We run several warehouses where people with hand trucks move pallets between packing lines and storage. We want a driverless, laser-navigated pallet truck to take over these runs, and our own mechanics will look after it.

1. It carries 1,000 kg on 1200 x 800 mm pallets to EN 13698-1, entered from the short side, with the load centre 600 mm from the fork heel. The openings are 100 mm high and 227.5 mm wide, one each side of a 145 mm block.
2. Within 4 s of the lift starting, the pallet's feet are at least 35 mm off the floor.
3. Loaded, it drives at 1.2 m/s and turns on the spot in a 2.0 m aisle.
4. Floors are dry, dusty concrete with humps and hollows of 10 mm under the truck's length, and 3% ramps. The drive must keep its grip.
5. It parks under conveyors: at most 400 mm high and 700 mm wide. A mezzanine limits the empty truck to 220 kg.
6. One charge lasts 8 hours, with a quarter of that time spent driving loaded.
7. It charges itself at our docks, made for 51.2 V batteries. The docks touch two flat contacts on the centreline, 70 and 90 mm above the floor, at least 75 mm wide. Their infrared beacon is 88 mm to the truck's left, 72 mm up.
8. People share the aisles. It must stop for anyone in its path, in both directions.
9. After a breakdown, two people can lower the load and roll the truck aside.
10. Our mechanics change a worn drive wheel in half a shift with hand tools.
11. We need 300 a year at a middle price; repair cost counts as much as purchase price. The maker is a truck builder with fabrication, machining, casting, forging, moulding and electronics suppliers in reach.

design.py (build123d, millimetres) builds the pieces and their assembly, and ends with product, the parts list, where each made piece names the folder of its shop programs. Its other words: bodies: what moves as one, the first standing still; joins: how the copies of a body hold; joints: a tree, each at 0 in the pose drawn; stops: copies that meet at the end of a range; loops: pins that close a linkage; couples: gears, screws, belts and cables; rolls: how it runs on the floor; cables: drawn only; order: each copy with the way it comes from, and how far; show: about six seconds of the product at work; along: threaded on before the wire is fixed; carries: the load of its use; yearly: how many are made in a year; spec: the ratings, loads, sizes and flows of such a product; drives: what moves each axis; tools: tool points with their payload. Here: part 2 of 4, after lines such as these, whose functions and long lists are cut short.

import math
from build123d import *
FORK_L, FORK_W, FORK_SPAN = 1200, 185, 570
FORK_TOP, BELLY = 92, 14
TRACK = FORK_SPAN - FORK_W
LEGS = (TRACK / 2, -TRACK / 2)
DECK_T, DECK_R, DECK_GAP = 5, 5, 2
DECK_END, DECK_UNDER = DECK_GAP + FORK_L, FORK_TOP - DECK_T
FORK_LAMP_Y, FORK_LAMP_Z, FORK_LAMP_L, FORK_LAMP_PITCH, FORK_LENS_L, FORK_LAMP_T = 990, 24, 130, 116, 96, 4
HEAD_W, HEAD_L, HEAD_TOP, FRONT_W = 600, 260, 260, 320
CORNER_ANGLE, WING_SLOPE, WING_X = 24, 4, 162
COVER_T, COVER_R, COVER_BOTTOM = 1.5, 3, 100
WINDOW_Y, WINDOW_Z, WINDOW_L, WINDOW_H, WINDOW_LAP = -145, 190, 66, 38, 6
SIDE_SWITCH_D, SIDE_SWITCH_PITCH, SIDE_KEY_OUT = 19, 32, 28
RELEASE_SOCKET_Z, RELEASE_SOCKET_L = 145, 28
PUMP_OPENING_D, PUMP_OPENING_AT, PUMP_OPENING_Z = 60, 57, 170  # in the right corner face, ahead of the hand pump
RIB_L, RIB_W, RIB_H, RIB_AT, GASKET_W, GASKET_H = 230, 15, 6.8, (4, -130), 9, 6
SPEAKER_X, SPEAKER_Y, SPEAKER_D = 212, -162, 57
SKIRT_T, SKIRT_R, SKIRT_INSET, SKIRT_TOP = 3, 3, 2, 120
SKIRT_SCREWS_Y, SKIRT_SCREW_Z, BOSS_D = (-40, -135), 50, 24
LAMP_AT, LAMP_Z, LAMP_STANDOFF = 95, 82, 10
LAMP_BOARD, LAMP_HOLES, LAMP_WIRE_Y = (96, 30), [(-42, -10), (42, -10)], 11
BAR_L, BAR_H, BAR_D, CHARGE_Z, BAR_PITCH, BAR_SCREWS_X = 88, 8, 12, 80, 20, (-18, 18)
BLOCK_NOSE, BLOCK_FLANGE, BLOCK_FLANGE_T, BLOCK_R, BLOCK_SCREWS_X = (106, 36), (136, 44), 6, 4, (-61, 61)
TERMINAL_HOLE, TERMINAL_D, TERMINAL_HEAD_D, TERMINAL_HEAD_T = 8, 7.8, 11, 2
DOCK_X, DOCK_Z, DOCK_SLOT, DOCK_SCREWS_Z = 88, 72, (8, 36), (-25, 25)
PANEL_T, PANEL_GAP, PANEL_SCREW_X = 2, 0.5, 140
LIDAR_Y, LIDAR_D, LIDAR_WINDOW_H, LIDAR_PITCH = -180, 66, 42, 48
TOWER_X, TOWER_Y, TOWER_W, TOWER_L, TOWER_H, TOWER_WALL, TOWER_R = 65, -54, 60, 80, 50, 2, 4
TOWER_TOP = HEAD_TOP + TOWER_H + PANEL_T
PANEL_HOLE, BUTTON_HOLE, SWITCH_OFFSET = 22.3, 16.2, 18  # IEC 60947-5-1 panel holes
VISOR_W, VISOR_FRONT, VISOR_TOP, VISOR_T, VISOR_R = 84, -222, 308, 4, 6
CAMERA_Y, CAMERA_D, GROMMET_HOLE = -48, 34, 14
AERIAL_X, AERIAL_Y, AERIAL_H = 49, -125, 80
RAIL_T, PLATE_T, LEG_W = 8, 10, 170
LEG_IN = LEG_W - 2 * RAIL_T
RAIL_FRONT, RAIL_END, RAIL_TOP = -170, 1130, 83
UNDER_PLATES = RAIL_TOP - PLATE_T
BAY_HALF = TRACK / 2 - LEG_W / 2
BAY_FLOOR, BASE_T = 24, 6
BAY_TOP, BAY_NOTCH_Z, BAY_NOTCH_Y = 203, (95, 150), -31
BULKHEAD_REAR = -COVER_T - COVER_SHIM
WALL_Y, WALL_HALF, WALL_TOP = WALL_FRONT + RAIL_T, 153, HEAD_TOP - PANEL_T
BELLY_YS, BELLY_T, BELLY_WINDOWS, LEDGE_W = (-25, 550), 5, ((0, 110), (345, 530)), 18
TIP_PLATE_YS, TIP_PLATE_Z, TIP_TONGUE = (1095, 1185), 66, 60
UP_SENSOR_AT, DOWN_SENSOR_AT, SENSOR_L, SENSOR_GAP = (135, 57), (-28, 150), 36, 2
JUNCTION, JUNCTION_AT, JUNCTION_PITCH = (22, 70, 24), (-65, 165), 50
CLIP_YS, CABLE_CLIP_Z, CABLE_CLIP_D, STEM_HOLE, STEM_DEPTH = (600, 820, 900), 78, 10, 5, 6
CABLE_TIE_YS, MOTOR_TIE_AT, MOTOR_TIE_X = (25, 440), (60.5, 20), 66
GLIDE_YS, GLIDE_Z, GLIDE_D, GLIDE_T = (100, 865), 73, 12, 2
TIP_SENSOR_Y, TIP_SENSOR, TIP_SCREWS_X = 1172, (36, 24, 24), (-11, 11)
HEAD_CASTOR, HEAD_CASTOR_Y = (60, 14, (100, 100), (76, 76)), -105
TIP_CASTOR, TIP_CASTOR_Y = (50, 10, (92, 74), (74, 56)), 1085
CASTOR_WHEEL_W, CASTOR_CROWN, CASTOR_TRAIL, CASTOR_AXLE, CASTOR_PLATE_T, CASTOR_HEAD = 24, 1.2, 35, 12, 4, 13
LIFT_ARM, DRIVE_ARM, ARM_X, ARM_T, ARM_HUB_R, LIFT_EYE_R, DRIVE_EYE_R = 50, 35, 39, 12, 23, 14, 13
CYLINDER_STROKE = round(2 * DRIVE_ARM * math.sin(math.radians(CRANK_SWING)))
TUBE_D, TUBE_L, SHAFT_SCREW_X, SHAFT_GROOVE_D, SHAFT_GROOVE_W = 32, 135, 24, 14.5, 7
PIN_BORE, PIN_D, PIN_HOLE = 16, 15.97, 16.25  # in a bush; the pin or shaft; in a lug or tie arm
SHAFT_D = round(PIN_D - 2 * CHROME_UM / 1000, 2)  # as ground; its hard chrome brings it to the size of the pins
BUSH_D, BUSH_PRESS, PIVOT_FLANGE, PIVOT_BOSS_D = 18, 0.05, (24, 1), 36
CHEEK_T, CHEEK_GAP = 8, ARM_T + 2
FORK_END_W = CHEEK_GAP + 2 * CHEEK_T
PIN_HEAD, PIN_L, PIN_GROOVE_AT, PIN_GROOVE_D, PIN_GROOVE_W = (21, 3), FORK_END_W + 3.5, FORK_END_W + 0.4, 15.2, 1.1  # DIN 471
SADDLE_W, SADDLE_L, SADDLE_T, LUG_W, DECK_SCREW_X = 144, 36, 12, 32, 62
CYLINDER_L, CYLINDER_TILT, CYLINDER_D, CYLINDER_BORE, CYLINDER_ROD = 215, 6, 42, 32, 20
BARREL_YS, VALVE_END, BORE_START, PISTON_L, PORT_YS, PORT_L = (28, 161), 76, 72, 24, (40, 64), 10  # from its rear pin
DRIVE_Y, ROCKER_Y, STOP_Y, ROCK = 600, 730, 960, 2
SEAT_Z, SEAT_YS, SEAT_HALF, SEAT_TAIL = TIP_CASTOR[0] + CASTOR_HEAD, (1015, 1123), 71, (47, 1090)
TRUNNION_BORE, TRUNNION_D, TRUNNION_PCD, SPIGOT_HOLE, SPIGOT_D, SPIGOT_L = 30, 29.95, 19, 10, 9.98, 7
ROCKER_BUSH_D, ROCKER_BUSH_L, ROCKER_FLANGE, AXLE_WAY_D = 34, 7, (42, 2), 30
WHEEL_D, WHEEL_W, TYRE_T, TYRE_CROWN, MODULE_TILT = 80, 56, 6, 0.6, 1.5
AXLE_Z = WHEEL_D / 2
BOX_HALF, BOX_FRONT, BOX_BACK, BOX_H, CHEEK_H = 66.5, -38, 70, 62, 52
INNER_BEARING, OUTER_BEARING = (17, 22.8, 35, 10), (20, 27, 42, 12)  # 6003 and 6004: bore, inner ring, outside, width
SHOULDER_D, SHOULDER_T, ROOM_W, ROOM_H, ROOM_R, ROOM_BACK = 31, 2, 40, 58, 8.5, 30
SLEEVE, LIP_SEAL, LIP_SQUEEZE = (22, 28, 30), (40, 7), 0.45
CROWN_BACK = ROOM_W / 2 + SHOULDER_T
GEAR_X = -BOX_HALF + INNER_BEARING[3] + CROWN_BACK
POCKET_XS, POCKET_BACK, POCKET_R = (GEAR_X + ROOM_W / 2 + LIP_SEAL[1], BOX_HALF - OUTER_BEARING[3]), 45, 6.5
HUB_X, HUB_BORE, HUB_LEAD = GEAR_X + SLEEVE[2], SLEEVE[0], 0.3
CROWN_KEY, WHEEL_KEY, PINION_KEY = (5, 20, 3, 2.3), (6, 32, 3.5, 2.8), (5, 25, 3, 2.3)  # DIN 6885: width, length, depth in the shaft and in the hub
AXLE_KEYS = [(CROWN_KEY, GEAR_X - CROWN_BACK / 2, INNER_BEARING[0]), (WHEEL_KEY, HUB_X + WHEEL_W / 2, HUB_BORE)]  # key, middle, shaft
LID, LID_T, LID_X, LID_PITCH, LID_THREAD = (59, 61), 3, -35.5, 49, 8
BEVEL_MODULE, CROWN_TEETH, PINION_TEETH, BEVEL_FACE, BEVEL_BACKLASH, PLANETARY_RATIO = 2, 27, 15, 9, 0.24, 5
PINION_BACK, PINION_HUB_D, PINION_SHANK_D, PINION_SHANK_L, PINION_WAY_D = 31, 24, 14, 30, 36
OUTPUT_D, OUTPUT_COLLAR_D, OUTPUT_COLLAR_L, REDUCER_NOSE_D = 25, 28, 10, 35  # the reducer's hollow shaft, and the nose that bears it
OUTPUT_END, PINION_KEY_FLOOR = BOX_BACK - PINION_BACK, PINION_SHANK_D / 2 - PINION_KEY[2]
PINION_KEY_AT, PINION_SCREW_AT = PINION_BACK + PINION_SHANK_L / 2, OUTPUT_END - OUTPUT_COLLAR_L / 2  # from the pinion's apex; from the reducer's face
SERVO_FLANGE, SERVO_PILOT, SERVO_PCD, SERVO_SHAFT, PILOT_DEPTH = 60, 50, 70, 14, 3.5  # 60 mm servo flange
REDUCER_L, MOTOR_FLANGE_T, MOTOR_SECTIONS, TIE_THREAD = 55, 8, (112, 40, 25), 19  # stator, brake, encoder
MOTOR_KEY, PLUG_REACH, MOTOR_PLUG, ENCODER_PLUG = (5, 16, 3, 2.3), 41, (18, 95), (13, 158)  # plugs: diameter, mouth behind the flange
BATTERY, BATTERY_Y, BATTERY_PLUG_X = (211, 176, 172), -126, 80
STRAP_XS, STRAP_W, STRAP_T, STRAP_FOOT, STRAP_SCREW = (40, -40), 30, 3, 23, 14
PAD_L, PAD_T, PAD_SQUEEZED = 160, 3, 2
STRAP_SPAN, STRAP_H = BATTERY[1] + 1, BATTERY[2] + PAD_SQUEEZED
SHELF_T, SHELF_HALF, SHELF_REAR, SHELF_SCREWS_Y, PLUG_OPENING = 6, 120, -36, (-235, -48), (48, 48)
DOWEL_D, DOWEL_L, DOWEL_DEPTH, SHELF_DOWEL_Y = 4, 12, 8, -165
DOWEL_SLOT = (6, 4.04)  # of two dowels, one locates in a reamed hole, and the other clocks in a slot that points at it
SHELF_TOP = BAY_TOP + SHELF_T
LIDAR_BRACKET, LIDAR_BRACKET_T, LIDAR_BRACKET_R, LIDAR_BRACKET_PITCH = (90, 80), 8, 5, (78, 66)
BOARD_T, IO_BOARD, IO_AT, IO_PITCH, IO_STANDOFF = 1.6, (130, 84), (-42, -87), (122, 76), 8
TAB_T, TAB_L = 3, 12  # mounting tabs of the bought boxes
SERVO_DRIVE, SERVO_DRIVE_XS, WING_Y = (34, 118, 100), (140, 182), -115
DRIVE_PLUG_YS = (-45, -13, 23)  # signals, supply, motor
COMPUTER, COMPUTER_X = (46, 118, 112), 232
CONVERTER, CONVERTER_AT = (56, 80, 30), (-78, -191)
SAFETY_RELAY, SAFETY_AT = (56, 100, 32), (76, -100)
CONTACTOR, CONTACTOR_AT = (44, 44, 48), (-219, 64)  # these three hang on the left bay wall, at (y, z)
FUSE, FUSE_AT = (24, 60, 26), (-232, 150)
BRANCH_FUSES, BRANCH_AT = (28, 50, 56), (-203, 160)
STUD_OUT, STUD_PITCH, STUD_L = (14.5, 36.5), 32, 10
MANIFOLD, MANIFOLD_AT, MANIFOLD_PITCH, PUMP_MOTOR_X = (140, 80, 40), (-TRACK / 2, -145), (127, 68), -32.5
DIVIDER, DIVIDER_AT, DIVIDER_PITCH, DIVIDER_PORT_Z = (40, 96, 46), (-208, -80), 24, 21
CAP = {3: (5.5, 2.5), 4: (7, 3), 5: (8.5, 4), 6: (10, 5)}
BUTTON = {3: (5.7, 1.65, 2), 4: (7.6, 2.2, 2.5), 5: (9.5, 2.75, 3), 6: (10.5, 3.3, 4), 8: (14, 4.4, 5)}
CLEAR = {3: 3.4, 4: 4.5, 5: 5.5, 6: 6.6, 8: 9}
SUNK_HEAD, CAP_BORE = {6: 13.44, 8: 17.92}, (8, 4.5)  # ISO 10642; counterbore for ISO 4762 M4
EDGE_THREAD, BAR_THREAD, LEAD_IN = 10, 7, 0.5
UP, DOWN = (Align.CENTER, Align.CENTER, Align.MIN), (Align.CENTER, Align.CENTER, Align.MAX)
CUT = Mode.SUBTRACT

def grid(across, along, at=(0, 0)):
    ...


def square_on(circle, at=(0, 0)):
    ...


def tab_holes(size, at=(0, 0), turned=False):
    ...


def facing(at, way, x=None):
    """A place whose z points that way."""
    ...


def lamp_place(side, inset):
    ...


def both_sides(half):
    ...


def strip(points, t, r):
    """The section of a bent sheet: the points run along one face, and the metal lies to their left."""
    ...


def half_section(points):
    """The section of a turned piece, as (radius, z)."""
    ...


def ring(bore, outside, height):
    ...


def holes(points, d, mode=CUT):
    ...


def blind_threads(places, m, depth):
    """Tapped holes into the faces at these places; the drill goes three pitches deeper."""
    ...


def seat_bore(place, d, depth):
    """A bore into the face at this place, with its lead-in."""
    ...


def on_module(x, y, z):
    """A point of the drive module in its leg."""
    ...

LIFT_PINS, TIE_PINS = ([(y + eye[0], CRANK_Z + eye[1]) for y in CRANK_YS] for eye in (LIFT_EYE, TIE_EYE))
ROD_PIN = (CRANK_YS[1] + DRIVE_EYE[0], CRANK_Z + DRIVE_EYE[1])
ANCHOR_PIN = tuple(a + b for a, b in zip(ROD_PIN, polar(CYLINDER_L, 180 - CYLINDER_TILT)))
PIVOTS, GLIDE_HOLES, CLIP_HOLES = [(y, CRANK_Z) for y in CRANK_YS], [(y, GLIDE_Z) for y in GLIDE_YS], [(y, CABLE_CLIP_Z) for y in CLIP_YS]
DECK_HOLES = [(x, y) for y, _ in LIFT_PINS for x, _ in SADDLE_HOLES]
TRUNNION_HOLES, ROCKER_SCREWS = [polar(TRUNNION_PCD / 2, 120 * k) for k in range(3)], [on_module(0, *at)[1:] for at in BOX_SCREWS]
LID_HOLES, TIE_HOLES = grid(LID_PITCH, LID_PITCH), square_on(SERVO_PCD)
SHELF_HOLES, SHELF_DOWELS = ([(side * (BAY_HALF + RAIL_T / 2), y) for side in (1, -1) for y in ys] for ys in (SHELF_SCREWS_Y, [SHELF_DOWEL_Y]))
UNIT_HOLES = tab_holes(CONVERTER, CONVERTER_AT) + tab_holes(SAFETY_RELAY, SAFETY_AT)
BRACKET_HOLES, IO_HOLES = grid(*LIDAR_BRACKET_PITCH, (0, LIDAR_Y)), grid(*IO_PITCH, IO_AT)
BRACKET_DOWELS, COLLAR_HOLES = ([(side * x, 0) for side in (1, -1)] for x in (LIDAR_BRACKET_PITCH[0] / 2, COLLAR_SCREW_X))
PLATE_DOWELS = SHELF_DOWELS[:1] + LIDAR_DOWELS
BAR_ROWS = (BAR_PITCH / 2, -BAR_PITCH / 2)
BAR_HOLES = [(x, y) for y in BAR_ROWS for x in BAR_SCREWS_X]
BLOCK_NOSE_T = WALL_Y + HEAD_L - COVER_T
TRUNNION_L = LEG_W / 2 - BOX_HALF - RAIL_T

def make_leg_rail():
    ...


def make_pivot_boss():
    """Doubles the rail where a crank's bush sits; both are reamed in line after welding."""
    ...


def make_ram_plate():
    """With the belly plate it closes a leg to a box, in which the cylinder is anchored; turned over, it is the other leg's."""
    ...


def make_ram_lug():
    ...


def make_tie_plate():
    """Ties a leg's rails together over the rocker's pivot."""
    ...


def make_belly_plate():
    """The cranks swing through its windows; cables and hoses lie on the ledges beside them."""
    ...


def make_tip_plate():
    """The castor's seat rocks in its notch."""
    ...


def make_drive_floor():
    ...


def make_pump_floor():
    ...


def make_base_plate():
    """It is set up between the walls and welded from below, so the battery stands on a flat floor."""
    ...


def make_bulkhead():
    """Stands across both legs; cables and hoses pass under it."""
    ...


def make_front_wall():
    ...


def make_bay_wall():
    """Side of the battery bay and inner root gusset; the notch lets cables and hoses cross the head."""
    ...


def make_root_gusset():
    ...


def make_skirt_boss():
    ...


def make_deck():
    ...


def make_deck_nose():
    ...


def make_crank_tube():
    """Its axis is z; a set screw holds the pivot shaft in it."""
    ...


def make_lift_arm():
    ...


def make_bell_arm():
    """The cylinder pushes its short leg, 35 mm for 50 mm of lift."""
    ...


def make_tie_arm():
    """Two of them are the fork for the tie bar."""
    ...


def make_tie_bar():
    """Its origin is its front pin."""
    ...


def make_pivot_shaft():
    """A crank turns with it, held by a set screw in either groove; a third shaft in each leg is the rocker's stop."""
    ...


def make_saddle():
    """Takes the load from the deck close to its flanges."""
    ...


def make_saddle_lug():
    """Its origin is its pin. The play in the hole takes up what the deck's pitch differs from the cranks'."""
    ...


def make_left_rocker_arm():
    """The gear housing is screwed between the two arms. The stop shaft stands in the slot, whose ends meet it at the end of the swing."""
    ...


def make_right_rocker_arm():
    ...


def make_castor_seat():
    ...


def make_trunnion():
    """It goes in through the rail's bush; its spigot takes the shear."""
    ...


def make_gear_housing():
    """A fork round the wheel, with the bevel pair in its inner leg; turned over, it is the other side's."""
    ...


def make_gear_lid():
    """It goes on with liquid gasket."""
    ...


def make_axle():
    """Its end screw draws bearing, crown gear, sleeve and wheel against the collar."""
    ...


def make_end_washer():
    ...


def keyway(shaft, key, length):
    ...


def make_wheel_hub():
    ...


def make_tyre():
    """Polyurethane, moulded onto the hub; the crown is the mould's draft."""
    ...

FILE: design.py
# Inside the head

def make_charging_block():
    """Its origin is the flange's seat on the front wall; z points out of the robot."""
    with BuildPart() as block:
        with BuildSketch():
            RectangleRounded(*BLOCK_FLANGE, BLOCK_R)
            holes([(x, 0) for x in BLOCK_SCREWS_X], CLEAR[4])
            holes(BAR_HOLES, TERMINAL_HOLE)
        extrude(amount=-BLOCK_FLANGE_T)
        with BuildSketch():
            RectangleRounded(*BLOCK_NOSE, BLOCK_R)
            with Locations(*[(0, y) for y in BAR_ROWS]):
                SlotCenterToCenter(BAR_L, BAR_H + 0.4, mode=CUT)
        extrude(amount=BLOCK_NOSE_T)
    return block.part


def make_charging_bar():
    with BuildPart() as bar:
        Box(BAR_L, BAR_H, BAR_D, align=UP)
        blind_threads([Pos(x, 0, 0) * Rot(180, 0, 0) for x in BAR_SCREWS_X], 4, BAR_THREAD)
    return bar.part


def make_terminal_bush():
    """Screw, cable lug, bush and bar are clamped metal to metal; its head only keeps the bar in the block."""
    with BuildPart() as bush:
        Cylinder(TERMINAL_HEAD_D / 2, TERMINAL_HEAD_T, align=UP)
        Cylinder(TERMINAL_D / 2, BLOCK_FLANGE_T, align=DOWN)
        Cylinder(CLEAR[4] / 2, 2 * BLOCK_FLANGE_T, mode=CUT)
    return bush.part


def make_battery_strap():
    leg, top, foot = STRAP_SPAN / 2, STRAP_H, STRAP_SPAN / 2 + STRAP_FOOT
    with BuildPart() as strap:
        side = strip([(-foot, 0), (-leg, 0), (-leg, top), (leg, top), (leg, 0), (foot, 0)], STRAP_T, STRAP_T)
        extrude(Plane.YZ * side, amount=STRAP_W / 2, both=True)
        with Locations((0, leg + STRAP_SCREW), (0, -leg - STRAP_SCREW)):
            Cylinder(CLEAR[5] / 2 + 0.25, STRAP_T, align=UP, mode=CUT)
    return strap.part


def make_electronics_plate():
    with BuildPart() as plate:
        with BuildSketch() as plan:
            Polygon(*both_sides([(SHELF_HALF, WALL_Y + 1), (SHELF_HALF, SHELF_REAR)]), align=None)
            fillet(plan.vertices(), 3)
            with Locations((BATTERY_PLUG_X, WALL_Y)):
                RectangleRounded(PLUG_OPENING[0], 2 * PLUG_OPENING[1], 6, mode=CUT)  # the battery's plug is pulled through here
            holes(SHELF_HOLES, CLEAR[4])
            holes(UNIT_HOLES + BRACKET_HOLES, 4)
            holes(IO_HOLES, 3)
            holes(PLATE_DOWELS, DOWEL_D)
            with Locations(SHELF_DOWELS[1]):
                SlotOverall(*DOWEL_SLOT, mode=CUT)
        extrude(amount=SHELF_T)
    return plate.part


def make_lidar_bracket():
    with BuildPart() as bracket:
        with BuildSketch():
            RectangleRounded(*LIDAR_BRACKET, LIDAR_BRACKET_R)
            holes(grid(*LIDAR_BRACKET_PITCH) + square_on(LIDAR_PITCH), CLEAR[4])
            holes(BRACKET_DOWELS[:1], DOWEL_D)
            with Locations(BRACKET_DOWELS[1]):
                SlotOverall(*DOWEL_SLOT, mode=CUT)
        extrude(amount=LIDAR_BRACKET_T)
        with Locations(*square_on(LIDAR_PITCH)):
            Cylinder(CAP_BORE[0] / 2, CAP_BORE[1], align=UP, mode=CUT)
    return bracket.part


def bare_board(size, points):
    with BuildPart() as board:
        with BuildSketch():
            Rectangle(*size)
            holes(points, 3.2)
        extrude(amount=BOARD_T)
    return board.part


def make_io_board():
    return bare_board(IO_BOARD, grid(*IO_PITCH))


def make_lamp_board():
    return bare_board(LAMP_BOARD, LAMP_HOLES)


# Bought: screws, nuts, bearings and seals

def hexagon(across, z, height, mode=Mode.ADD):
    with BuildSketch(Plane.XY.offset(z)) as section:
        RegularPolygon(across / 2, 6, major_radius=False)
    extrude(section.sketch, amount=height, mode=mode)


def make_cap_screw(m, length):
    with BuildPart() as screw:
        Cylinder(CAP[m][0] / 2, m, align=UP)
        Cylinder(m / 2, length, align=DOWN)
        hexagon(CAP[m][1], m, -0.55 * m, CUT)
    return screw.part


def make_button_screw(m, length):
    head, height, key = BUTTON[m]
    with BuildPart() as screw:
        with BuildSketch(Plane.XZ):
            with BuildLine():
                Polyline((0.7 * key, height), (0, height), (0, -length), (m / 2, -length), (m / 2, 0), (head / 2, 0), (head / 2, 0.15 * height))
                RadiusArc((head / 2, 0.15 * height), (0.7 * key, height), -0.6 * head)
            make_face()
        revolve(axis=Axis.Z)
        hexagon(key, height, -0.6 * height, CUT)
    return screw.part


def make_countersunk_screw(m, length):
    with BuildPart() as screw:
        Cone(m / 2, SUNK_HEAD[m] / 2, (SUNK_HEAD[m] - m) / 2, align=DOWN)
        Cylinder(m / 2, length, align=DOWN)
        hexagon(BUTTON[m][2], 0, -0.42 * m, CUT)
    return screw.part


def make_set_screw(m, length):
    with BuildPart() as screw:
        Cylinder(m / 2, length, align=DOWN)
        chamfer(screw.edges().group_by(Axis.Z)[0], 0.1 * m)
        hexagon(m / 2, 0, -0.38 * m, CUT)
    return screw.part


def make_dowel():
    with BuildPart() as dowel:
        Cylinder(DOWEL_D / 2, DOWEL_L, align=UP)
        chamfer(dowel.edges().filter_by(GeomType.CIRCLE), 0.4)
    return dowel.part


def make_link_pin():
    with BuildPart() as pin:
        Cylinder(PIN_D / 2, PIN_L, align=DOWN)
        chamfer(pin.edges().group_by(Axis.Z)[0], LEAD_IN)
        Cylinder(PIN_HEAD[0] / 2, PIN_HEAD[1], align=UP)
        with Locations((0, 0, -PIN_GROOVE_AT)):
            Cylinder(PIN_D, PIN_GROOVE_W, align=DOWN, mode=CUT)
            Cylinder(PIN_GROOVE_D / 2, PIN_GROOVE_W, align=DOWN)
    return pin.part


def make_circlip():
    r = PIN_GROOVE_D / 2
    with BuildPart() as clip:
        with BuildSketch():
            with Locations((0, 0.45)):
                Circle(r + 1.75)
            Rectangle(10, r + 3.7, align=(Align.CENTER, Align.MAX))
            Circle(r + 3.7, mode=Mode.INTERSECT)
            Circle(r, mode=CUT)
            Rectangle(3.3, 2 * r, align=(Align.CENTER, Align.MAX), mode=CUT)
            holes([(side * 3.35, -9) for side in (1, -1)], 1.7)
        extrude(amount=-1)
    return clip.part


def make_flanged_bush(bore, outside, length, flange):
    """Its origin is the flange's seat."""
    with BuildPart() as bush:
        Cylinder((outside + BUSH_PRESS) / 2, length, align=DOWN)
        Cylinder(flange[0] / 2, flange[1], align=UP)
        Cylinder(bore / 2, 2 * length, mode=CUT)
    return bush.part


def make_nut(m, across, height):
    with BuildPart() as nut:
        hexagon(across, 0, height)
        Cylinder(m / 2, height, align=UP, mode=CUT)
    return nut.part


def make_battery_pad():
    """Drawn free; a strap or a wall of the bay squeezes it by a third."""
    with BuildPart() as pad:
        Box(STRAP_W, PAD_L, PAD_T, align=UP)
    return pad.part


def make_panel_gasket():
    """Drawn free; the top panel squeezes it by over a quarter."""
    with BuildPart() as gasket:
        Box(GASKET_W, RIB_L, GASKET_H, align=UP)
    return gasket.part


def ribbed_stem(length):
    Cylinder(STEM_HOLE / 2 + 0.04, length, align=DOWN)  # its ribs are drawn as they lie in the hole


def make_cable_clip():
    """Holds the tip's cables on the rail, above the rocker."""
    with BuildPart() as clip:
        with BuildSketch(Plane.YZ):
            Rectangle(CABLE_CLIP_D, CABLE_CLIP_D / 2, align=(Align.CENTER, Align.MIN))
            with Locations((0, CABLE_CLIP_D / 2)):
                Circle(CABLE_CLIP_D / 2)
                Circle(CABLE_CLIP_D / 2 - 1.3, mode=CUT)
                Rectangle(2.5, CABLE_CLIP_D, align=(Align.CENTER, Align.MIN), mode=CUT)
        extrude(amount=5, both=True)
        ribbed_stem(RAIL_T - 1)
    return clip.part


def make_cable_tie(height, aside=0):
    """Drawn closed round a bundle of this height, which may lie aside from the stem."""
    with BuildPart() as tie:
        with BuildSketch(Plane.XZ):
            with Locations((aside, height / 2 + 1)):
                RectangleRounded(LEDGE_W, height + 2, 0.5)
                RectangleRounded(LEDGE_W - 2, height, 2, mode=CUT)
        extrude(amount=3, both=True)
        ribbed_stem(BELLY_T - 0.5)
    return tie.part


def make_glide():
    """Guides the deck's flange along the rail."""
    with BuildPart() as glide:
        Cylinder(GLIDE_D / 2, GLIDE_T, align=UP)
        chamfer(glide.edges().group_by(Axis.Z)[-1], 1.5)
        ribbed_stem(RAIL_T - 1)
    return glide.part


def make_edge_guard():
    with BuildPart() as guard:
        with BuildSketch():
            with Locations((0, -2.5)):
                RectangleRounded(RAIL_T + 2, 8, 0.8)
            Rectangle(RAIL_T - 0.3, 8, align=(Align.CENTER, Align.MAX), mode=CUT)
        extrude(amount=(BAY_NOTCH_Z[1] - BAY_NOTCH_Z[0]) / 2 - 4, both=True)
    return guard.part


def make_grommet():
    with BuildPart() as grommet:
        Cylinder(GROMMET_HOLE / 2 + 2.5, PANEL_T + 4)
        Cylinder(GROMMET_HOLE, PANEL_T, mode=CUT)
        Cylinder(GROMMET_HOLE / 2, PANEL_T)
        Cylinder(GROMMET_HOLE / 2 - 2, PANEL_T + 4, mode=CUT)
    return grommet.part


def make_pump_plug():
    """Its origin lies on the cover's outer face. Pulled out by hand, it lets the hand pump's lever in."""
    r = PUMP_OPENING_D / 2
    with BuildPart() as plug:
        Cylinder(r + 2.5, 2, align=UP)
        Cylinder(r, COVER_T, align=DOWN)
        with Locations((0, 0, -COVER_T)):
            Cylinder(r + 2.5, 2, align=DOWN)
    return plug.part


def make_standoff():
    with BuildPart() as standoff:
        hexagon(5.5, 0, IO_STANDOFF)
        Cylinder(1.5, 6, align=DOWN)
        with Locations((0, 0, IO_STANDOFF)):
            Cylinder(1.5, 6, align=DOWN, mode=CUT)
    return standoff.part


def make_key(size):
    with BuildPart() as key:
        with BuildSketch():
            SlotOverall(size[1], size[0])
        extrude(amount=size[0])
    return key.part


def make_inner_ring(bearing):
    return ring(bearing[0], bearing[1], bearing[3])


def make_outer_ring(bearing):
    shield, r, w = bearing[1] / 2 + 0.2, bearing[2] / 2, bearing[3]
    with BuildPart() as outer:
        revolve(half_section([(shield, 0.3), (r - 2.5, 0.3), (r - 2.5, 0), (r, 0), (r, w), (r - 2.5, w), (r - 2.5, w - 0.3), (shield, w - 0.3)]), Axis.Z)
    return outer.part


def make_lip_seal():
    """Its open side, at z = 0, faces the grease."""
    r, shaft, w = LIP_SEAL[0] / 2 + 0.2, SLEEVE[1] / 2 - LIP_SQUEEZE, LIP_SEAL[1]
    with BuildPart() as seal:
        revolve(half_section([(r, 0), (r, w), (shaft + 1.5, w), (shaft, 2), (shaft + 1, 0.8), (shaft + 3, 0.8), (shaft + 3, w - 1.8), (r - 2, w - 1.8), (r - 2, 0)]), Axis.Z)
    return seal.part


# Bought: gears, reducer and motor

def bevel_gear(teeth, mate, first_gap, back):
    """A straight bevel gear with its apex at the origin; back: the rest of its section, from the heel round to the toe."""
    m, cone, pressure = BEVEL_MODULE, math.atan2(teeth, mate), math.radians(20)
    r, z = m * teeth / 2, m * mate / 2
    toe = 1 - BEVEL_FACE / math.hypot(r, z)
    heel = lambda height: (r + height * math.cos(cone), z - height * math.sin(cone))
    pitch = r / math.cos(cone)
    base = pitch * math.cos(pressure)
    involute = lambda a: math.tan(a) - a

    def flank(height, side):
        reach = pitch + height
        turn = (math.pi * m / 4 + BEVEL_BACKLASH / 4) / pitch - involute(pressure) + involute(math.acos(min(base / reach, 1)))
        across, along = heel(reach * math.cos(turn) - pitch)
        return Vector(across, side * reach * math.sin(turn), along)

    heights = (base - pitch, 0.1 * m, 1.2 * m)
    left, right = ([flank(h, side) for h in heights] for side in (1, -1))
    roots = [flank(-1.25 * m, side) for side in (1, -1)]
    gap = lambda f: Wire([Edge.make_line(roots[0] * f, left[0] * f), Edge.make_three_point_arc(*[p * f for p in left]), Edge.make_line(left[2] * f, right[2] * f),
                          Edge.make_three_point_arc(*[p * f for p in reversed(right)]), Edge.make_line(right[0] * f, roots[1] * f), Edge.make_line(roots[1] * f, roots[0] * f)])
    tip, foot = heel(m), heel(-1.5 * m)
    with BuildPart() as gear:
        revolve(half_section([(foot[0] * toe, foot[1] * toe), (tip[0] * toe, tip[1] * toe), tip, foot, *back]), Axis.Z)
        with PolarLocations(0, teeth, first_gap):
            add(Solid.make_loft([gap(toe - 0.08), gap(1.08)], ruled=True), mode=CUT)
    return gear.part


def make_crown_gear():
    back, hub, nose = ROOM_W / 2 - 1, INNER_BEARING[0] / 2 + 2.8, SLEEVE[1] / 2
    section = [(23, back), (hub, back), (hub, CROWN_BACK), (0, CROWN_BACK), (0, 0), (nose, 0), (nose, 12.5)]
    with BuildPart() as crown:
        add(bevel_gear(CROWN_TEETH, PINION_TEETH, -90, section))
        Cylinder(INNER_BEARING[0] / 2 + 0.01, CROWN_BACK, align=UP, mode=CUT)
        keyway(INNER_BEARING[0], CROWN_KEY, CROWN_BACK)
        with Locations((0, 0, back)):  # the keyway runs out through the thin collar that meets the bearing
            Box(nose, CROWN_KEY[0], CROWN_BACK - back, align=(Align.MIN, Align.CENTER, Align.MIN), mode=CUT)
    return crown.part


def make_pinion():
    """Its teeth are cut on its shank, which is keyed into the reducer's hollow shaft."""
    r = PINION_HUB_D / 2
    with BuildPart() as pinion:
        add(bevel_gear(PINION_TEETH, CROWN_TEETH, 180 / PINION_TEETH, [(r, 29), (r, PINION_BACK), (0, PINION_BACK), (0, 20.2)]))
        with Locations((0, 0, PINION_BACK)):
            Cylinder(PINION_SHANK_D / 2, PINION_SHANK_L, align=UP)
        chamfer(pinion.edges().group_by(Axis.Z)[-1], LEAD_IN)
        with BuildSketch(Plane.YZ.offset(PINION_KEY_FLOOR)):
            with Locations((0, PINION_KEY_AT)):
                SlotOverall(PINION_KEY[1], PINION_KEY[0], rotation=90)
        extrude(amount=PINION_KEY[0], mode=CUT)
    return pinion.part


def servo_section(relieved):
    with BuildSketch() as section:
        RectangleRounded(SERVO_FLANGE, SERVO_FLANGE, 3)
        if relieved:
            with Locations(*grid(SERVO_FLANGE, SERVO_FLANGE)):
                RectangleRounded(21, 21, 5, mode=CUT)
        else:
            holes(TIE_HOLES, CLEAR[5])
    return section.sketch


def make_reducer_case():
    """Reducer and motor have their origin on their front face, and z along the shaft."""
    way = OUTPUT_D / 2 + 0.03
    with BuildPart() as case:
        extrude(servo_section(False), amount=-REDUCER_L)
        Cylinder(SERVO_PILOT / 2 - 0.01, 3, align=UP)
        Cylinder(REDUCER_NOSE_D / 2, OUTPUT_END - OUTPUT_COLLAR_L - 1, align=UP)
        revolve(half_section([(0, BOX_BACK), (way, BOX_BACK), (way, -20), (21, -20), (21, -26), (12.03, -26), (12.03, -REDUCER_L + 7), (14.5, -REDUCER_L + 7),
                              (14.5, -REDUCER_L + 3), (SERVO_PILOT / 2, -REDUCER_L + 3), (SERVO_PILOT / 2, -REDUCER_L), (0, -REDUCER_L)]), Axis.Z, mode=CUT)
    return case.part


def make_reducer_output():
    """A hollow shaft: the pinion's thrust bears on its collar, and a set screw in the collar on the key."""
    r, collar, neck = OUTPUT_D / 2, OUTPUT_COLLAR_D / 2, OUTPUT_END - OUTPUT_COLLAR_L
    with BuildPart() as shaft:
        revolve(half_section([(0, -25.9), (20, -25.9), (20, -20.1), (r, -20.1), (r, neck), (collar, neck), (collar, OUTPUT_END), (0, OUTPUT_END)]), Axis.Z)
        seat_bore(Pos(0, 0, OUTPUT_END), PINION_SHANK_D + 0.02, PINION_SHANK_L + 1)
        with Locations((0, 0, OUTPUT_END)):
            Box(PINION_SHANK_D / 2 + PINION_KEY[3], PINION_KEY[0], PINION_SHANK_L, align=(Align.MIN, Align.CENTER, Align.MAX), mode=CUT)
        with Locations(facing((collar, 0, PINION_SCREW_AT), (1, 0, 0))):
            Cylinder(2, collar, align=DOWN, mode=CUT)
    return shaft.part


def make_reducer_input():
    r, rear = SERVO_SHAFT / 2, -REDUCER_L + 3.5
    with BuildPart() as sun:
        revolve(half_section([(0, -26.4), (12, -26.4), (12, rear + 3.4), (14, rear + 3.4), (14, rear), (r, rear), (r, -29), (0, -29)]), Axis.Z)
        with Locations((0, 0, -29)):
            Box(r + MOTOR_KEY[3], MOTOR_KEY[0], REDUCER_L, align=(Align.MIN, Align.CENTER, Align.MAX), mode=CUT)
    return sun.part


def make_motor_case():
    with BuildPart() as case:
        extrude(servo_section(False), amount=-MOTOR_FLANGE_T)
        Cylinder(SERVO_PILOT / 2 - 0.01, 2.8, align=UP)
        z = -MOTOR_FLANGE_T
        for length in MOTOR_SECTIONS:  # stator, brake and encoder, with a seam ahead of each
            with Locations((0, 0, z)):
                Cylinder(SERVO_FLANGE / 2 - 1, 1, align=DOWN)
            extrude(Plane.XY.offset(z - 1) * servo_section(True), amount=1 - length)
            z -= length
        for d, mouth in (MOTOR_PLUG, ENCODER_PLUG):
            with Locations((-PLUG_REACH, 0, -mouth)):
                Cylinder(d / 2, 24, align=DOWN)
            with Locations((-PLUG_REACH, 0, -mouth - 10)):
                Box(PLUG_REACH - SERVO_FLANGE / 2 + 1, d, 14, align=(Align.MIN, Align.CENTER, Align.MAX))
        revolve(half_section([(0, 3), (7.53, 3), (7.53, -20), (16.2, -20), (16.2, -110), (7.53, -110), (7.53, -170), (0, -170)]), Axis.Z, mode=CUT)
        with Locations((0, 0, 3)):
            Cylinder(10, 1, align=DOWN, mode=CUT)
    return case.part


def make_motor_rotor():
    r = SERVO_SHAFT / 2
    with BuildPart() as rotor:
        revolve(half_section([(0, 25), (r, 25), (r, 3.5), (7.5, 3.5), (7.5, -20.1), (15.7, -20.1), (15.7, -109.9), (7.5, -109.9), (7.5, -168), (0, -168)]), Axis.Z)
        with BuildSketch(Plane.YZ):
            with Locations((0, 15)):
                SlotOverall(MOTOR_KEY[1], MOTOR_KEY[0], rotation=90)
        extrude(amount=r + 2)
    return rotor.part

# Bought: castors, with their origin on the floor under the swivel

def make_castor_plate(castor):
    d, _, size, pitch = castor
    with BuildPart() as plate:
        with BuildSketch(Plane.XY.offset(d + CASTOR_HEAD)):
            RectangleRounded(*size, 8)
            holes(grid(*pitch), CLEAR[8])
        extrude(amount=-CASTOR_PLATE_T)
        with Locations((0, 0, d + CASTOR_HEAD)):
            Cylinder(34, 9, align=DOWN)
            Cylinder(12.03, 9, align=DOWN, mode=CUT)
            Cylinder(19, 3, align=DOWN, mode=CUT)
    return plate.part


def make_castor_fork(castor):
    d, gap = castor[:2]
    race, r, end = d + CASTOR_HEAD - 9, d / 2, gap / 2 + CASTOR_WHEEL_W
    with BuildPart() as fork:
        revolve(half_section([(0, d + 1), (32, d + 1), (32, race), (12, race), (12, race + 6.05), (18, race + 6.05), (18, race + 8.5), (0, race + 8.5)]), Axis.Z)
        with BuildSketch(Plane.YZ):
            Polygon((-26, d + 1), (CASTOR_TRAIL - 8, r - 10), (CASTOR_TRAIL + 13, r), (30, d + 1), align=None)
            holes([(CASTOR_TRAIL, r)], 28, Mode.ADD)
        extrude(amount=gap / 2 - 0.1, both=True)
        for side in (1, -1):
            with Locations(facing((side * end, CASTOR_TRAIL, r), (side, 0, 0))):
                Cylinder(CASTOR_AXLE / 2, end, align=DOWN)
                Cylinder(10, 1.9, align=DOWN)
    return fork.part


def make_castor_wheel(castor):
    """The crowned tread and the long trail let it swivel under load."""
    r, hole, w = castor[0] / 2, CASTOR_AXLE / 2 + 0.03, CASTOR_WHEEL_W
    with BuildPart() as wheel:
        with BuildSketch(Plane.XZ):
            with BuildLine():
                Polyline((r - CASTOR_CROWN, w), (16, w), (16, w - 2), (hole, w - 2), (hole, 0), (r - CASTOR_CROWN, 0))
                ThreePointArc((r - CASTOR_CROWN, 0), (r, w / 2), (r - CASTOR_CROWN, w))
            make_face()
        revolve(axis=Axis.Z)
    return wheel.part


# Bought: hydraulics and electrics

def tabbed_box(size):
    """A case that stands on z = 0, with a mounting tab at each end."""
    with BuildSketch() as foot:
        RectangleRounded(min(size[0], 30), size[1] + 2 * TAB_L, 3)
        holes(tab_holes(size), CLEAR[4])
    extrude(foot.sketch, amount=TAB_T)
    with BuildSketch() as case:
        RectangleRounded(size[0], size[1], 2)
    extrude(case.sketch, amount=size[2])


def plugs(points, way, d, length):
    with Locations(*[facing(at, way) for at in points]):
        Cylinder(d / 2, length, align=UP)


def fork_end(pin, way, reach, slot):
    """A cylinder's fork round the pin at this y; its root lies that way from the pin."""
    r = PIN_BORE / 2 + 4
    with BuildSketch(Plane.YZ) as cheeks:
        with Locations((pin + way * reach / 2, 0)):
            Rectangle(reach, 2 * r)
        holes([(pin, 0)], 2 * r, Mode.ADD)
        holes([(pin, 0)], PIN_BORE)
    extrude(cheeks.sketch, amount=FORK_END_W / 2, both=True)
    with Locations((0, pin, 0)):
        Box(CHEEK_GAP, 2 * slot, 2 * r, mode=CUT)


def make_lift_cylinder():
    """Its origin is its rear pin, and it lies along y. The counterbalance valve in its base holds the load, even if a hose bursts."""
    start, end = BARREL_YS
    with BuildPart() as barrel:
        fork_end(0, 1, start, LIFT_EYE_R + 4)
        with BuildSketch(Plane.XZ.offset(-start)):
            RectangleRounded(CYLINDER_D, CYLINDER_D, 4)
        extrude(amount=start - VALVE_END)
        plugs([(0, VALVE_END, 0)], (0, 1, 0), CYLINDER_D, end - VALVE_END)
        plugs([(CYLINDER_D / 2, y, 0) for y in PORT_YS], (1, 0, 0), 11, PORT_L)
        with Locations(facing((0, BORE_START, 0), (0, 1, 0))):
            Cylinder(CYLINDER_BORE / 2, PISTON_L + CYLINDER_STROKE, align=UP, mode=CUT)
            Cylinder(CYLINDER_ROD / 2 + 0.03, end, align=UP, mode=CUT)
    return barrel.part


def make_lift_rod():
    root = BARREL_YS[1] + 6
    with BuildPart() as rod:
        fork_end(CYLINDER_L, -1, CYLINDER_L - root, DRIVE_ARM + 1)
        plugs([(0, BORE_START, 0)], (0, 1, 0), CYLINDER_BORE - 0.06, PISTON_L)
        plugs([(0, BORE_START, 0)], (0, 1, 0), CYLINDER_ROD, root - BORE_START)
    return rod.part


def make_servo_drive():
    w, l, h = SERVO_DRIVE
    with BuildPart() as drive:
        tabbed_box(SERVO_DRIVE)
        with Locations((w / 2, 0, h / 2 + 5)):
            with GridLocations(0, 10, 1, 10):
                Box(10, 5, h, mode=CUT)  # cooling fins
        plugs([(8.5, l / 2, 36)], (0, 1, 0), 9, 10)  # encoder
        with Locations(*[(-3, y, h) for y in DRIVE_PLUG_YS]):
            Box(16, 24, 10, align=UP)
    return drive.part


def make_computer():
    w, l, h = COMPUTER
    with BuildPart() as computer:
        tabbed_box(COMPUTER)
        with Locations((w / 2, 0, h / 2 + 5)):
            with GridLocations(0, 8, 1, 13):
                Box(16, 4, h, mode=CUT)  # cooling fins
        with Locations((-8, 0, h)):
            with GridLocations(0, 18, 1, 6):
                Box(14, 14, 6, align=UP)
    return computer.part


def make_converter():
    with BuildPart() as converter:
        tabbed_box(CONVERTER)
        with Locations((0, 0, CONVERTER[2])):
            with GridLocations(8, 0, 6, 1):
                Box(4, CONVERTER[1], 12, mode=CUT)  # cooling fins
    return converter.part


def make_safety_relay():
    w, l, h = SAFETY_RELAY
    with BuildPart() as relay:
        tabbed_box(SAFETY_RELAY)
        with Locations((0, 0, h)):
            with GridLocations(w - 12, 6, 2, 15):
                Cylinder(2, 4, mode=CUT)  # terminals
    return relay.part


def make_contactor():
    with BuildPart() as contactor:
        tabbed_box(CONTACTOR)
        plugs([(side * STUD_PITCH / 2, CONTACTOR[1] / 2, z) for side in (1, -1) for z in STUD_OUT], (0, 1, 0), 10, STUD_L)
    return contactor.part


def make_fuse_holder(size):
    with BuildPart() as holder:
        tabbed_box(size)
        chamfer(holder.edges().group_by(Axis.Z)[-1], 1)
    return holder.part


def make_battery():
    w, l, h = BATTERY
    with BuildPart() as battery:
        Box(w, l, h, align=UP)
        fillet(battery.edges().filter_by(Axis.X).group_by(Axis.Z)[-1], 3)
        with Locations((BATTERY_PLUG_X, -l / 2, h - 30), (-BATTERY_PLUG_X, -l / 2, h - 30)):  # load plug, charge plug
            Box(30, 24, 36, align=(Align.CENTER, Align.MAX, Align.CENTER))
        with Locations((75, 0, h), (-75, 0, h)):
            Box(24, 100, 30, mode=CUT)  # grips
    return battery.part


def make_power_pack():
    w, l, h = MANIFOLD
    with BuildPart() as manifold:
        with BuildSketch():
            Rectangle(w, l)
            holes(grid(*MANIFOLD_PITCH), CLEAR[5])
        extrude(amount=h)
        plugs([(42, -l / 2, h / 2)], (0, -1, 0), 30, 34)  # reversing solenoid
        plugs([(5, -l / 2, h / 2)], (0, -1, 0), 16, 14)  # relief valve
        plugs([(6.5, 32, h), (20, 33, h)], (0, 0, 1), 11, 10)  # ports to lift and to lower
        plugs([(6.5, -32, h)], (0, 0, 1), 14, 60)  # hand pump
        plugs([(39, 0, h)], (0, 0, 1), 60, 92)  # tank
        fillet(manifold.edges().group_by(Axis.Z)[-1], 8)
        plugs([(39, 0, h)], (0, 0, 1), 18, 100)  # filler and breather
        plugs([(PUMP_MOTOR_X, 0, h)], (0, 0, 1), 74, 102)  # motor
        fillet(manifold.edges().group_by(Axis.Z)[-1], 6)
        with Locations((PUMP_MOTOR_X, -34, h + 80)):
            Box(34, 24, 30)  # start relay and terminals
    return manifold.part


def make_flow_divider():
    w, l, h = DIVIDER
    with BuildPart() as divider:
        tabbed_box(DIVIDER)
        with Locations((0, 0, h)):
            with GridLocations(0, 2 * DIVIDER_PITCH, 1, 2):
                Box(w, 1, 4, mode=CUT)  # the gear sections lie between two port blocks
        plugs([(w / 2, (k - 1.5) * DIVIDER_PITCH, DIVIDER_PORT_Z) for k in range(4)], (1, 0, 0), 11, 8)
        plugs([(8, y, h - 2) for y in (-22, -35.5)], (0, 0, 1), 11, 10)
    return divider.part


def make_lidar_base():
    with BuildPart() as base:
        Cylinder(LIDAR_D / 2, HEAD_TOP - SHELF_TOP - LIDAR_BRACKET_T, align=UP)
        plugs([(0, LIDAR_D / 2 - 2, 16)], (0, 1, 0), 12, 8)  # 24 V and safety outputs
        plugs([(LIDAR_D / 2 - 2, 0, 16)], (1, 0, 0), 12, 8)  # Ethernet
        with Locations(*square_on(LIDAR_PITCH)):
            Cylinder(2, 9, align=UP, mode=CUT)
    return base.part


def make_lidar_window():
    with BuildPart() as window:
        Cylinder(LIDAR_D / 2, LIDAR_WINDOW_H, align=UP)
        fillet(window.edges().group_by(Axis.Z)[-1], 3)
    return window.part


def panel_barrel(d, thread_l, collar_d, collar_h):
    """A collar on the panel's face, and a threaded barrel behind it."""
    Cylinder(collar_d / 2, collar_h, align=UP)
    Cylinder(d / 2, thread_l, align=DOWN)


def make_stop_body():
    with BuildPart() as body:
        panel_barrel(22, 14, 32, 11)
        chamfer(body.edges().group_by(Axis.Z)[-1], 2)
        Cylinder(10, 40, align=DOWN)  # two contact blocks
    return body.part


def make_stop_head():
    with BuildPart() as head:
        Cylinder(9, 5, align=UP)
        with Locations((0, 0, 4)):
            Cylinder(18, 11, align=UP)
        fillet(head.edges().group_by(Axis.Z)[-1], 6)
    return head.part


def make_key_switch():
    with BuildPart() as switch:
        panel_barrel(22, 14, 29, 5)
        Cylinder(9, 9, align=UP)
        Cylinder(10, 38, align=DOWN)
        with BuildSketch(Plane.YZ):
            with Locations((0, 14)):
                RectangleRounded(16, 14, 4)
        extrude(amount=1.5, both=True)
    return switch.part


def make_reset_button():
    with BuildPart() as button:
        panel_barrel(16, 14, 19, 2)
        Cylinder(6.5, 5, align=UP)
        Cylinder(7, 28, align=DOWN)
    return button.part


def make_camera():
    with BuildPart() as camera:
        panel_barrel(12, 10, 22, 5)
        with Locations((0, 0, CAMERA_D / 2 + 1)):
            Sphere(CAMERA_D / 2)
        plugs([(0, 0, CAMERA_D / 2 + 1)], (0, 1, 0), 16, CAMERA_D / 2 + 2)  # its lens looks at the pallet
    return camera.part


def make_aerial():
    with BuildPart() as aerial:
        revolve(half_section([(0, -10), (3, -10), (3, 0), (5, 0), (5, 14), (4, 18), (2.6, AERIAL_H - 1), (1.8, AERIAL_H), (0, AERIAL_H)]), Axis.Z)
    return aerial.part


def make_speaker():
    r = SPEAKER_D / 2
    with BuildPart() as speaker:
        revolve(half_section([(0, 5), (10, 5), (r - 3.5, 1), (r - 3.5, 0), (r, 0), (r, 3), (16, 8), (16, 14), (0, 14)]), Axis.Z)
    return speaker.part


def make_power_button():
    with BuildPart() as button:
        panel_barrel(SIDE_SWITCH_D, 14, 22, 2)
        Cylinder(8, 3.5, align=UP)
        Cylinder(8, 28, align=DOWN)
    return button.part


def make_release_key():
    with BuildPart() as switch:
        panel_barrel(SIDE_SWITCH_D, 14, 22, 3)
        Cylinder(8, 28, align=DOWN)
        with BuildSketch(Plane.XZ):
            Rectangle(7, SIDE_KEY_OUT / 2, align=(Align.CENTER, Align.MIN))
            with Locations((0, SIDE_KEY_OUT - 9)):
                RectangleRounded(20, 18, 6)
        extrude(amount=2, both=True)
    return switch.part


def make_release_socket():
    """Takes a portable battery; drawn with its cap on."""
    with BuildPart() as socket:
        panel_barrel(SIDE_SWITCH_D, 14, 22, 2)
        Cylinder(10, 6, align=UP)
        Cylinder(8, RELEASE_SOCKET_L, align=DOWN)
    return socket.part


def make_fork_lamp():
    """It lies on the rail's outer face, in a notch of the deck's flange."""
    with BuildPart() as lamp:
        with BuildSketch():
            RectangleRounded(FORK_LAMP_L, 14, 4)
            holes([(side * FORK_LAMP_PITCH / 2, 0) for side in (1, -1)], CLEAR[4])
        extrude(amount=FORK_LAMP_T)
        with BuildSketch():
            RectangleRounded(FORK_LENS_L, 12, 4)
        extrude(amount=FORK_LAMP_T + 2.5)
    return lamp.part


def make_barrel_sensor(m, length):
    with BuildPart() as sensor:
        Cylinder(m / 2, length, align=DOWN)
        chamfer(sensor.edges().filter_by(GeomType.CIRCLE), LEAD_IN)
    return sensor.part


def make_tip_sensor():
    with BuildPart() as sensor:
        Box(*TIP_SENSOR, align=DOWN)
        plugs([(x, TIP_SENSOR[1] / 2, -15) for x in (8, -8)], (0, 1, 0), 11, 1.5)
        with Locations(*[(x, 0) for x in TIP_SCREWS_X]):
            Cylinder(2, 12, align=DOWN, mode=CUT)
    return sensor.part


def make_sensor_hub():
    """It hangs under the ram plate."""
    w, l, h = JUNCTION
    with BuildPart() as hub:
        with BuildSketch():
            RectangleRounded(w, l, 3)
        extrude(amount=-h)
        for side in (1, -1):
            plugs([(0, side * l / 2, -z * h / 4) for z in (1, 3)], (0, side, 0), 10, 6)
        plugs([(0, y - JUNCTION_AT[1], -h) for y in (UP_SENSOR_AT[0], DOWN_SENSOR_AT[1])], (0, 0, -1), 9, 6)
        with Locations(*[(0, side * JUNCTION_PITCH / 2) for side in (1, -1)]):
            Cylinder(2, 12, align=DOWN, mode=CUT)
    return hub.part


def make_dock_receiver():
    """Its origin lies on the front wall's inner face; its window stands in the skirt's slot."""
    with BuildPart() as receiver:
        with BuildSketch():
            RectangleRounded(18, 62, 3)
            holes([(0, z) for z in DOCK_SCREWS_Z], CLEAR[4])
        extrude(amount=-BLOCK_FLANGE_T)
        with BuildSketch():
            RectangleRounded(DOCK_SLOT[0] - 1, DOCK_SLOT[1] - 1, 2)
        extrude(amount=RAIL_T + 1)
    return receiver.part


# Places. In every list the left leg's copies come first.

FLIP, OVER, HALF_TURN, TO_X, TO_Y = Rot(180, 0, 0), Rot(0, 180, 0), Rot(0, 0, 180), Rot(0, 90, 0), Rot(-90, 0, 0)
OUTWARD, INWARD, HANDS = (0, -1, 0), (0, 1, 0), (1, -1)


def each(places, *within):
    return [place * inner for place in places for inner in within]


def spots(points, z, turn=Location()):
    return [Pos(x, y, z) * turn for x, y in points]


def upright(points, y, way):
    return [facing((x, y, z), way) for x, z in points]


def in_legs(*points):
    """These points in both legs; their x counts toward the leg's outside."""
    return [Pos(x + hand * dx, y, z) for x, hand in zip(LEGS, HANDS) for dx, y, z in points]


def sideways(*points):
    """Like in_legs, with z turned toward the leg's outside (1) or inside (-1): (x, y, z, way)."""
    return [facing((x + hand * dx, y, z), (hand * way, 0, 0)) for x, hand in zip(LEGS, HANDS) for dx, y, z, way in points]


def handed(places, turn):
    """The right one of a pair is the left one, turned."""
    return [places[0], places[1] * turn]


IN_LEGS = in_legs((0, 0, 0))
RAILS = in_legs(*[(side * (LEG_W - RAIL_T) / 2, 0, 0) for side in HANDS])
BOSSES = [facing((side * (TRACK + LEG_W) / 2, y, SKIRT_SCREW_Z), (side, 0, 0)) for side in (1, -1) for y in SKIRT_SCREWS_Y]
PIVOT_BOSSES = sideways(*[(side * LEG_IN / 2, y, z, -side) for side in HANDS for y, z in PIVOTS])
CRANKS = in_legs(*[(0, y, z) for y, z in PIVOTS])
SADDLE_PINS = [(side * ARM_X, y, z, -side) for y, z in LIFT_PINS for side in HANDS]
LINKS = sideways(*SADDLE_PINS, *[(0, y, z, 1) for y, z in TIE_PINS], (-ARM_X, *ROD_PIN, -1), (-ARM_X, *ANCHOR_PIN, 1))  # z points to the pin's head
CHEEKS = [side * (CHEEK_GAP + CHEEK_T) / 2 for side in HANDS]
CYLINDERS = handed(each(in_legs((-ARM_X, *ANCHOR_PIN)), Rot(-CYLINDER_TILT, 0, 0)), OVER)
TRUNNIONS = sideways(*[(side * (BOX_HALF + RAIL_T), ROCKER_Y, AXLE_Z, side) for side in HANDS])
MODULES = handed(each(in_legs((0, DRIVE_Y, AXLE_Z)), Rot(MODULE_TILT, 0, 0)), OVER)
AXLES, GEARS = each(MODULES, TO_X), each(MODULES, Pos(GEAR_X, 0, 0) * HALF_TURN)
LIDS = each(MODULES, facing((LID_X, BOX_FRONT, 0), OUTWARD))
END_WASHERS, WHEELS = each(AXLES, Pos(0, 0, -BOX_HALF) * FLIP), each(AXLES, Pos(0, 0, HUB_X))
PINIONS = each(GEARS, Rot(90, 0, 0))
REDUCERS = each(GEARS, Pos(0, -BOX_BACK, 0) * TO_Y)
MOTORS = each(REDUCERS, Pos(0, 0, -REDUCER_L))
MOTOR_TIES = handed(each(in_legs(on_module(*MOTOR_TIE_AT, CHEEK_H / 2)), Rot(MODULE_TILT, 0, 0)), HALF_TURN)
HEAD_CASTORS, TIP_CASTORS = in_legs((0, HEAD_CASTOR_Y, 0)), in_legs((0, TIP_CASTOR_Y, 0))
HEAD_WHEELS, TIP_WHEELS = (each(places, *[facing((side * gap / 2, CASTOR_TRAIL, d / 2), (side, 0, 0)) for side in (1, -1)])
                           for places, (d, gap, _, _) in ((HEAD_CASTORS, HEAD_CASTOR), (TIP_CASTORS, TIP_CASTOR)))
FORK_LAMPS = sideways(*[(side * LEG_W / 2, FORK_LAMP_Y, FORK_LAMP_Z, side) for side in HANDS])
UP_SENSOR_X, DOWN_SENSOR_Z = FORK_W / 2 - DECK_T - SENSOR_GAP, DECK_UNDER - SENSOR_GAP
SWITCHGEAR = {at: facing((BAY_HALF + RAIL_T, *at), (1, 0, 0)) for at in (CONTACTOR_AT, FUSE_AT, BRANCH_AT)}
CHARGING = facing((0, WALL_Y, CHARGE_Z), OUTWARD)
SIDE_PADS = [Pos(side * BAY_HALF, BATTERY_Y, BAY_FLOOR + BATTERY[2] / 2) * Rot(0, -side * 90, 0) for side in (1, -1)]
LIDAR = Pos(0, LIDAR_Y, SHELF_TOP)
LAMP_BOARDS = [lamp_place(side, SKIRT_INSET + LAMP_STANDOFF + BOARD_T) for side in (1, -1)]
WINGS = [Pos(side * WING_X, 0, HEAD_TOP - COVER_T / 2) * Rot(0, WING_SLOPE if side > 0 else 180 - WING_SLOPE, 0) for side in (1, -1)]
SPEAKERS = [wing * Pos(SPEAKER_X - WING_X, SPEAKER_Y) * turn * Pos(0, 0, COVER_T / 2) for wing, turn in zip(WINGS, (FLIP, Location()))]
RIBS = each(handed([wing * Pos(*RIB_AT) for wing in WINGS], FLIP), Pos(0, 0, -COVER_T / 2 - RIB_H))
WINDOW = facing((HEAD_W / 2 - COVER_T, WINDOW_Y, WINDOW_Z), (1, 0, 0))
POWER_BUTTON, RELEASE_KEY = (WINDOW * Pos(side * SIDE_SWITCH_PITCH / 2, 0, 0) for side in (-1, 1))
RELEASE_SOCKET = facing((HEAD_W / 2, WINDOW_Y, RELEASE_SOCKET_Z), (1, 0, 0))
STOP, KEY_SWITCH, RESET = Pos(-TOWER_X, TOWER_Y, TOWER_TOP), Pos(TOWER_X, TOWER_Y + SWITCH_OFFSET, TOWER_TOP), Pos(TOWER_X, TOWER_Y - SWITCH_OFFSET, TOWER_TOP)
CAMERA, AERIALS = Pos(0, CAMERA_Y, VISOR_TOP), [Pos(side * AERIAL_X, AERIAL_Y, HEAD_TOP) for side in (1, -1)]
BEHIND_PANEL, QUARTER = Pos(0, 0, -PANEL_T) * FLIP, Rot(0, 0, 90)
PUMP = Pos(*MANIFOLD_AT, RAIL_TOP)


def placed(piece, places):
    return [place * piece for place in places]


if __name__ == "__main__":
    assembly = Compound(children=[
        Pos(0, 0, BAY_FLOOR - BASE_T) * make_base_plate(),  # Base plate-1
        *placed(make_leg_rail(), RAILS),  # Leg rail
        *placed(make_pivot_boss(), PIVOT_BOSSES),  # Pivot boss
        *placed(make_ram_plate(), handed(in_legs((0, 0, RAIL_TOP - PLATE_T / 2)), OVER)),  # Ram plate
        *placed(make_ram_lug(), in_legs((-ARM_X, 0, 0))),  # Ram lug
        *placed(make_tie_plate(), in_legs((0, 0, RAIL_TOP))),  # Tie plate
        *placed(make_belly_plate(), in_legs((0, 0, BELLY))),  # Belly plate
        *placed(make_tip_plate(), in_legs((0, 0, TIP_PLATE_Z))),  # Tip plate
        Pos(0, 0, UNDER_PLATES) * make_drive_floor(),  # Drive floor-1
        Pos(0, 0, UNDER_PLATES) * make_pump_floor(),  # Pump floor-1
        Pos(0, BULKHEAD_REAR, 0) * make_bulkhead(),  # Bulkhead-1
        Pos(0, WALL_Y, 0) * make_front_wall(),  # Front wall-1
        *placed(make_bay_wall(), RAILS[1::2]),  # Bay wall
        *placed(make_root_gusset(), RAILS[::2]),  # Root gusset
        *placed(make_skirt_boss(), BOSSES),  # Skirt boss

        *placed(make_deck(), IN_LEGS),  # Deck
        *placed(make_deck_nose(), IN_LEGS),  # Deck nose
        *placed(make_saddle(), in_legs(*[(0, y, DECK_UNDER - SADDLE_T) for y, _ in LIFT_PINS])),  # Saddle
        *placed(make_saddle_lug(), in_legs(*[(x + dx, y, z) for x, y, z, _ in SADDLE_PINS for dx in CHEEKS])),  # Saddle lug
        *placed(make_countersunk_screw(6, 16), each(IN_LEGS, *spots(DECK_HOLES, FORK_TOP))),  # Deck screw
        *placed(make_glide(), sideways(*[(side * LEG_W / 2, y, z, side) for side in HANDS for y, z in GLIDE_HOLES])),  # Deck glide
        *placed(make_crank_tube(), each(CRANKS, TO_X)),  # Crank tube
        *placed(make_lift_arm(), in_legs((ARM_X, *PIVOTS[0]), (-ARM_X, *PIVOTS[0]), (ARM_X, *PIVOTS[1]))),  # Lift arm
        *placed(make_bell_arm(), in_legs((-ARM_X, *PIVOTS[1]))),  # Bell arm
        *placed(make_tie_arm(), in_legs(*[(x, y, z) for y, z in PIVOTS for x in CHEEKS])),  # Tie arm
        *placed(make_tie_bar(), in_legs((0, *TIE_PINS[0]))),  # Tie bar
        *placed(make_pivot_shaft(), each(in_legs(*[(0, y, z) for y, z in [*PIVOTS, (STOP_Y, AXLE_Z)]]), TO_X)),  # Pivot shaft
        *placed(make_set_screw(6, 8), each(CRANKS, Pos(SHAFT_SCREW_X, 0, SHAFT_GROOVE_D / 2 + 8))),  # Shaft screw
        *placed(make_flanged_bush(PIN_BORE, BUSH_D, 2 * RAIL_T, PIVOT_FLANGE), each(PIVOT_BOSSES, Pos(0, 0, RAIL_T))),  # Pivot bush
        *placed(ring(PIN_BORE, BUSH_D + BUSH_PRESS, ARM_T), each(LINKS, Pos(0, 0, -ARM_T / 2))),  # Link bush
        *placed(make_link_pin(), each(LINKS, Pos(0, 0, FORK_END_W / 2))),  # Link pin
        *placed(make_circlip(), each(LINKS, Pos(0, 0, FORK_END_W / 2 - PIN_GROOVE_AT - 0.05))),  # Pin circlip
        *placed(make_lift_cylinder(), CYLINDERS),  # Lift cylinder
        *placed(make_lift_rod(), CYLINDERS),  # Lift rod

        *placed(make_left_rocker_arm(), IN_LEGS),  # Left rocker arm
        *placed(make_right_rocker_arm(), IN_LEGS),  # Right rocker arm
        *placed(make_castor_seat(), in_legs((0, 0, SEAT_Z))),  # Castor seat
        *placed(make_countersunk_screw(8, 20), sideways(*[(side * (BOX_HALF + RAIL_T), y, z, side) for side in HANDS for y, z in ROCKER_SCREWS])),  # Rocker screw
        *placed(make_flanged_bush(TRUNNION_BORE, ROCKER_BUSH_D, ROCKER_BUSH_L, ROCKER_FLANGE), each(TRUNNIONS, Pos(0, 0, TRUNNION_L - RAIL_T) * FLIP)),  # Rocker bush
        *placed(make_trunnion(), TRUNNIONS),  # Trunnion
        *placed(make_cap_screw(4, 12), each(TRUNNIONS, *spots(TRUNNION_HOLES, TRUNNION_L - CAP_BORE[1]))),  # Trunnion screw
        *placed(make_set_screw(4, 16), each(RAILS, Pos(0, STOP_Y, AXLE_Z - SHAFT_D / 2 - 16) * FLIP)),  # Stop screw

        *placed(make_gear_housing(), MODULES),  # Gear housing
        *placed(make_gear_lid(), LIDS),  # Gear lid
        *placed(make_button_screw(3, 8), each(LIDS, *spots(LID_HOLES, LID_T))),  # Lid screw
        *placed(make_axle(), AXLES),  # Axle
        *placed(make_crown_gear(), each(GEARS, TO_X)),  # Crown gear
        *placed(make_key(CROWN_KEY), each(AXLES, Pos(INNER_BEARING[0] / 2 - CROWN_KEY[2], 0, AXLE_KEYS[0][1]) * TO_X)),  # Axle key
        *placed(make_key(WHEEL_KEY), each(AXLES, Pos(HUB_BORE / 2 - WHEEL_KEY[2], 0, AXLE_KEYS[1][1]) * TO_X)),  # Wheel key
        *placed(make_inner_ring(INNER_BEARING), each(AXLES, Pos(0, 0, -BOX_HALF))),  # Bearing inner ring
        *placed(make_outer_ring(INNER_BEARING), each(AXLES, Pos(0, 0, -BOX_HALF))),  # Bearing outer ring
        *placed(make_inner_ring(OUTER_BEARING), each(AXLES, Pos(0, 0, POCKET_XS[1]))),  # Wheel bearing inner ring
        *placed(make_outer_ring(OUTER_BEARING), each(AXLES, Pos(0, 0, POCKET_XS[1]))),  # Wheel bearing outer ring
        *placed(ring(*SLEEVE), each(AXLES, Pos(0, 0, GEAR_X))),  # Seal sleeve
        *placed(make_lip_seal(), each(AXLES, Pos(0, 0, POCKET_XS[0] - LIP_SEAL[1]))),  # Lip seal
        *placed(make_wheel_hub(), WHEELS),  # Wheel hub
        *placed(make_tyre(), WHEELS),  # Tyre
        *placed(make_end_washer(), END_WASHERS),  # End washer
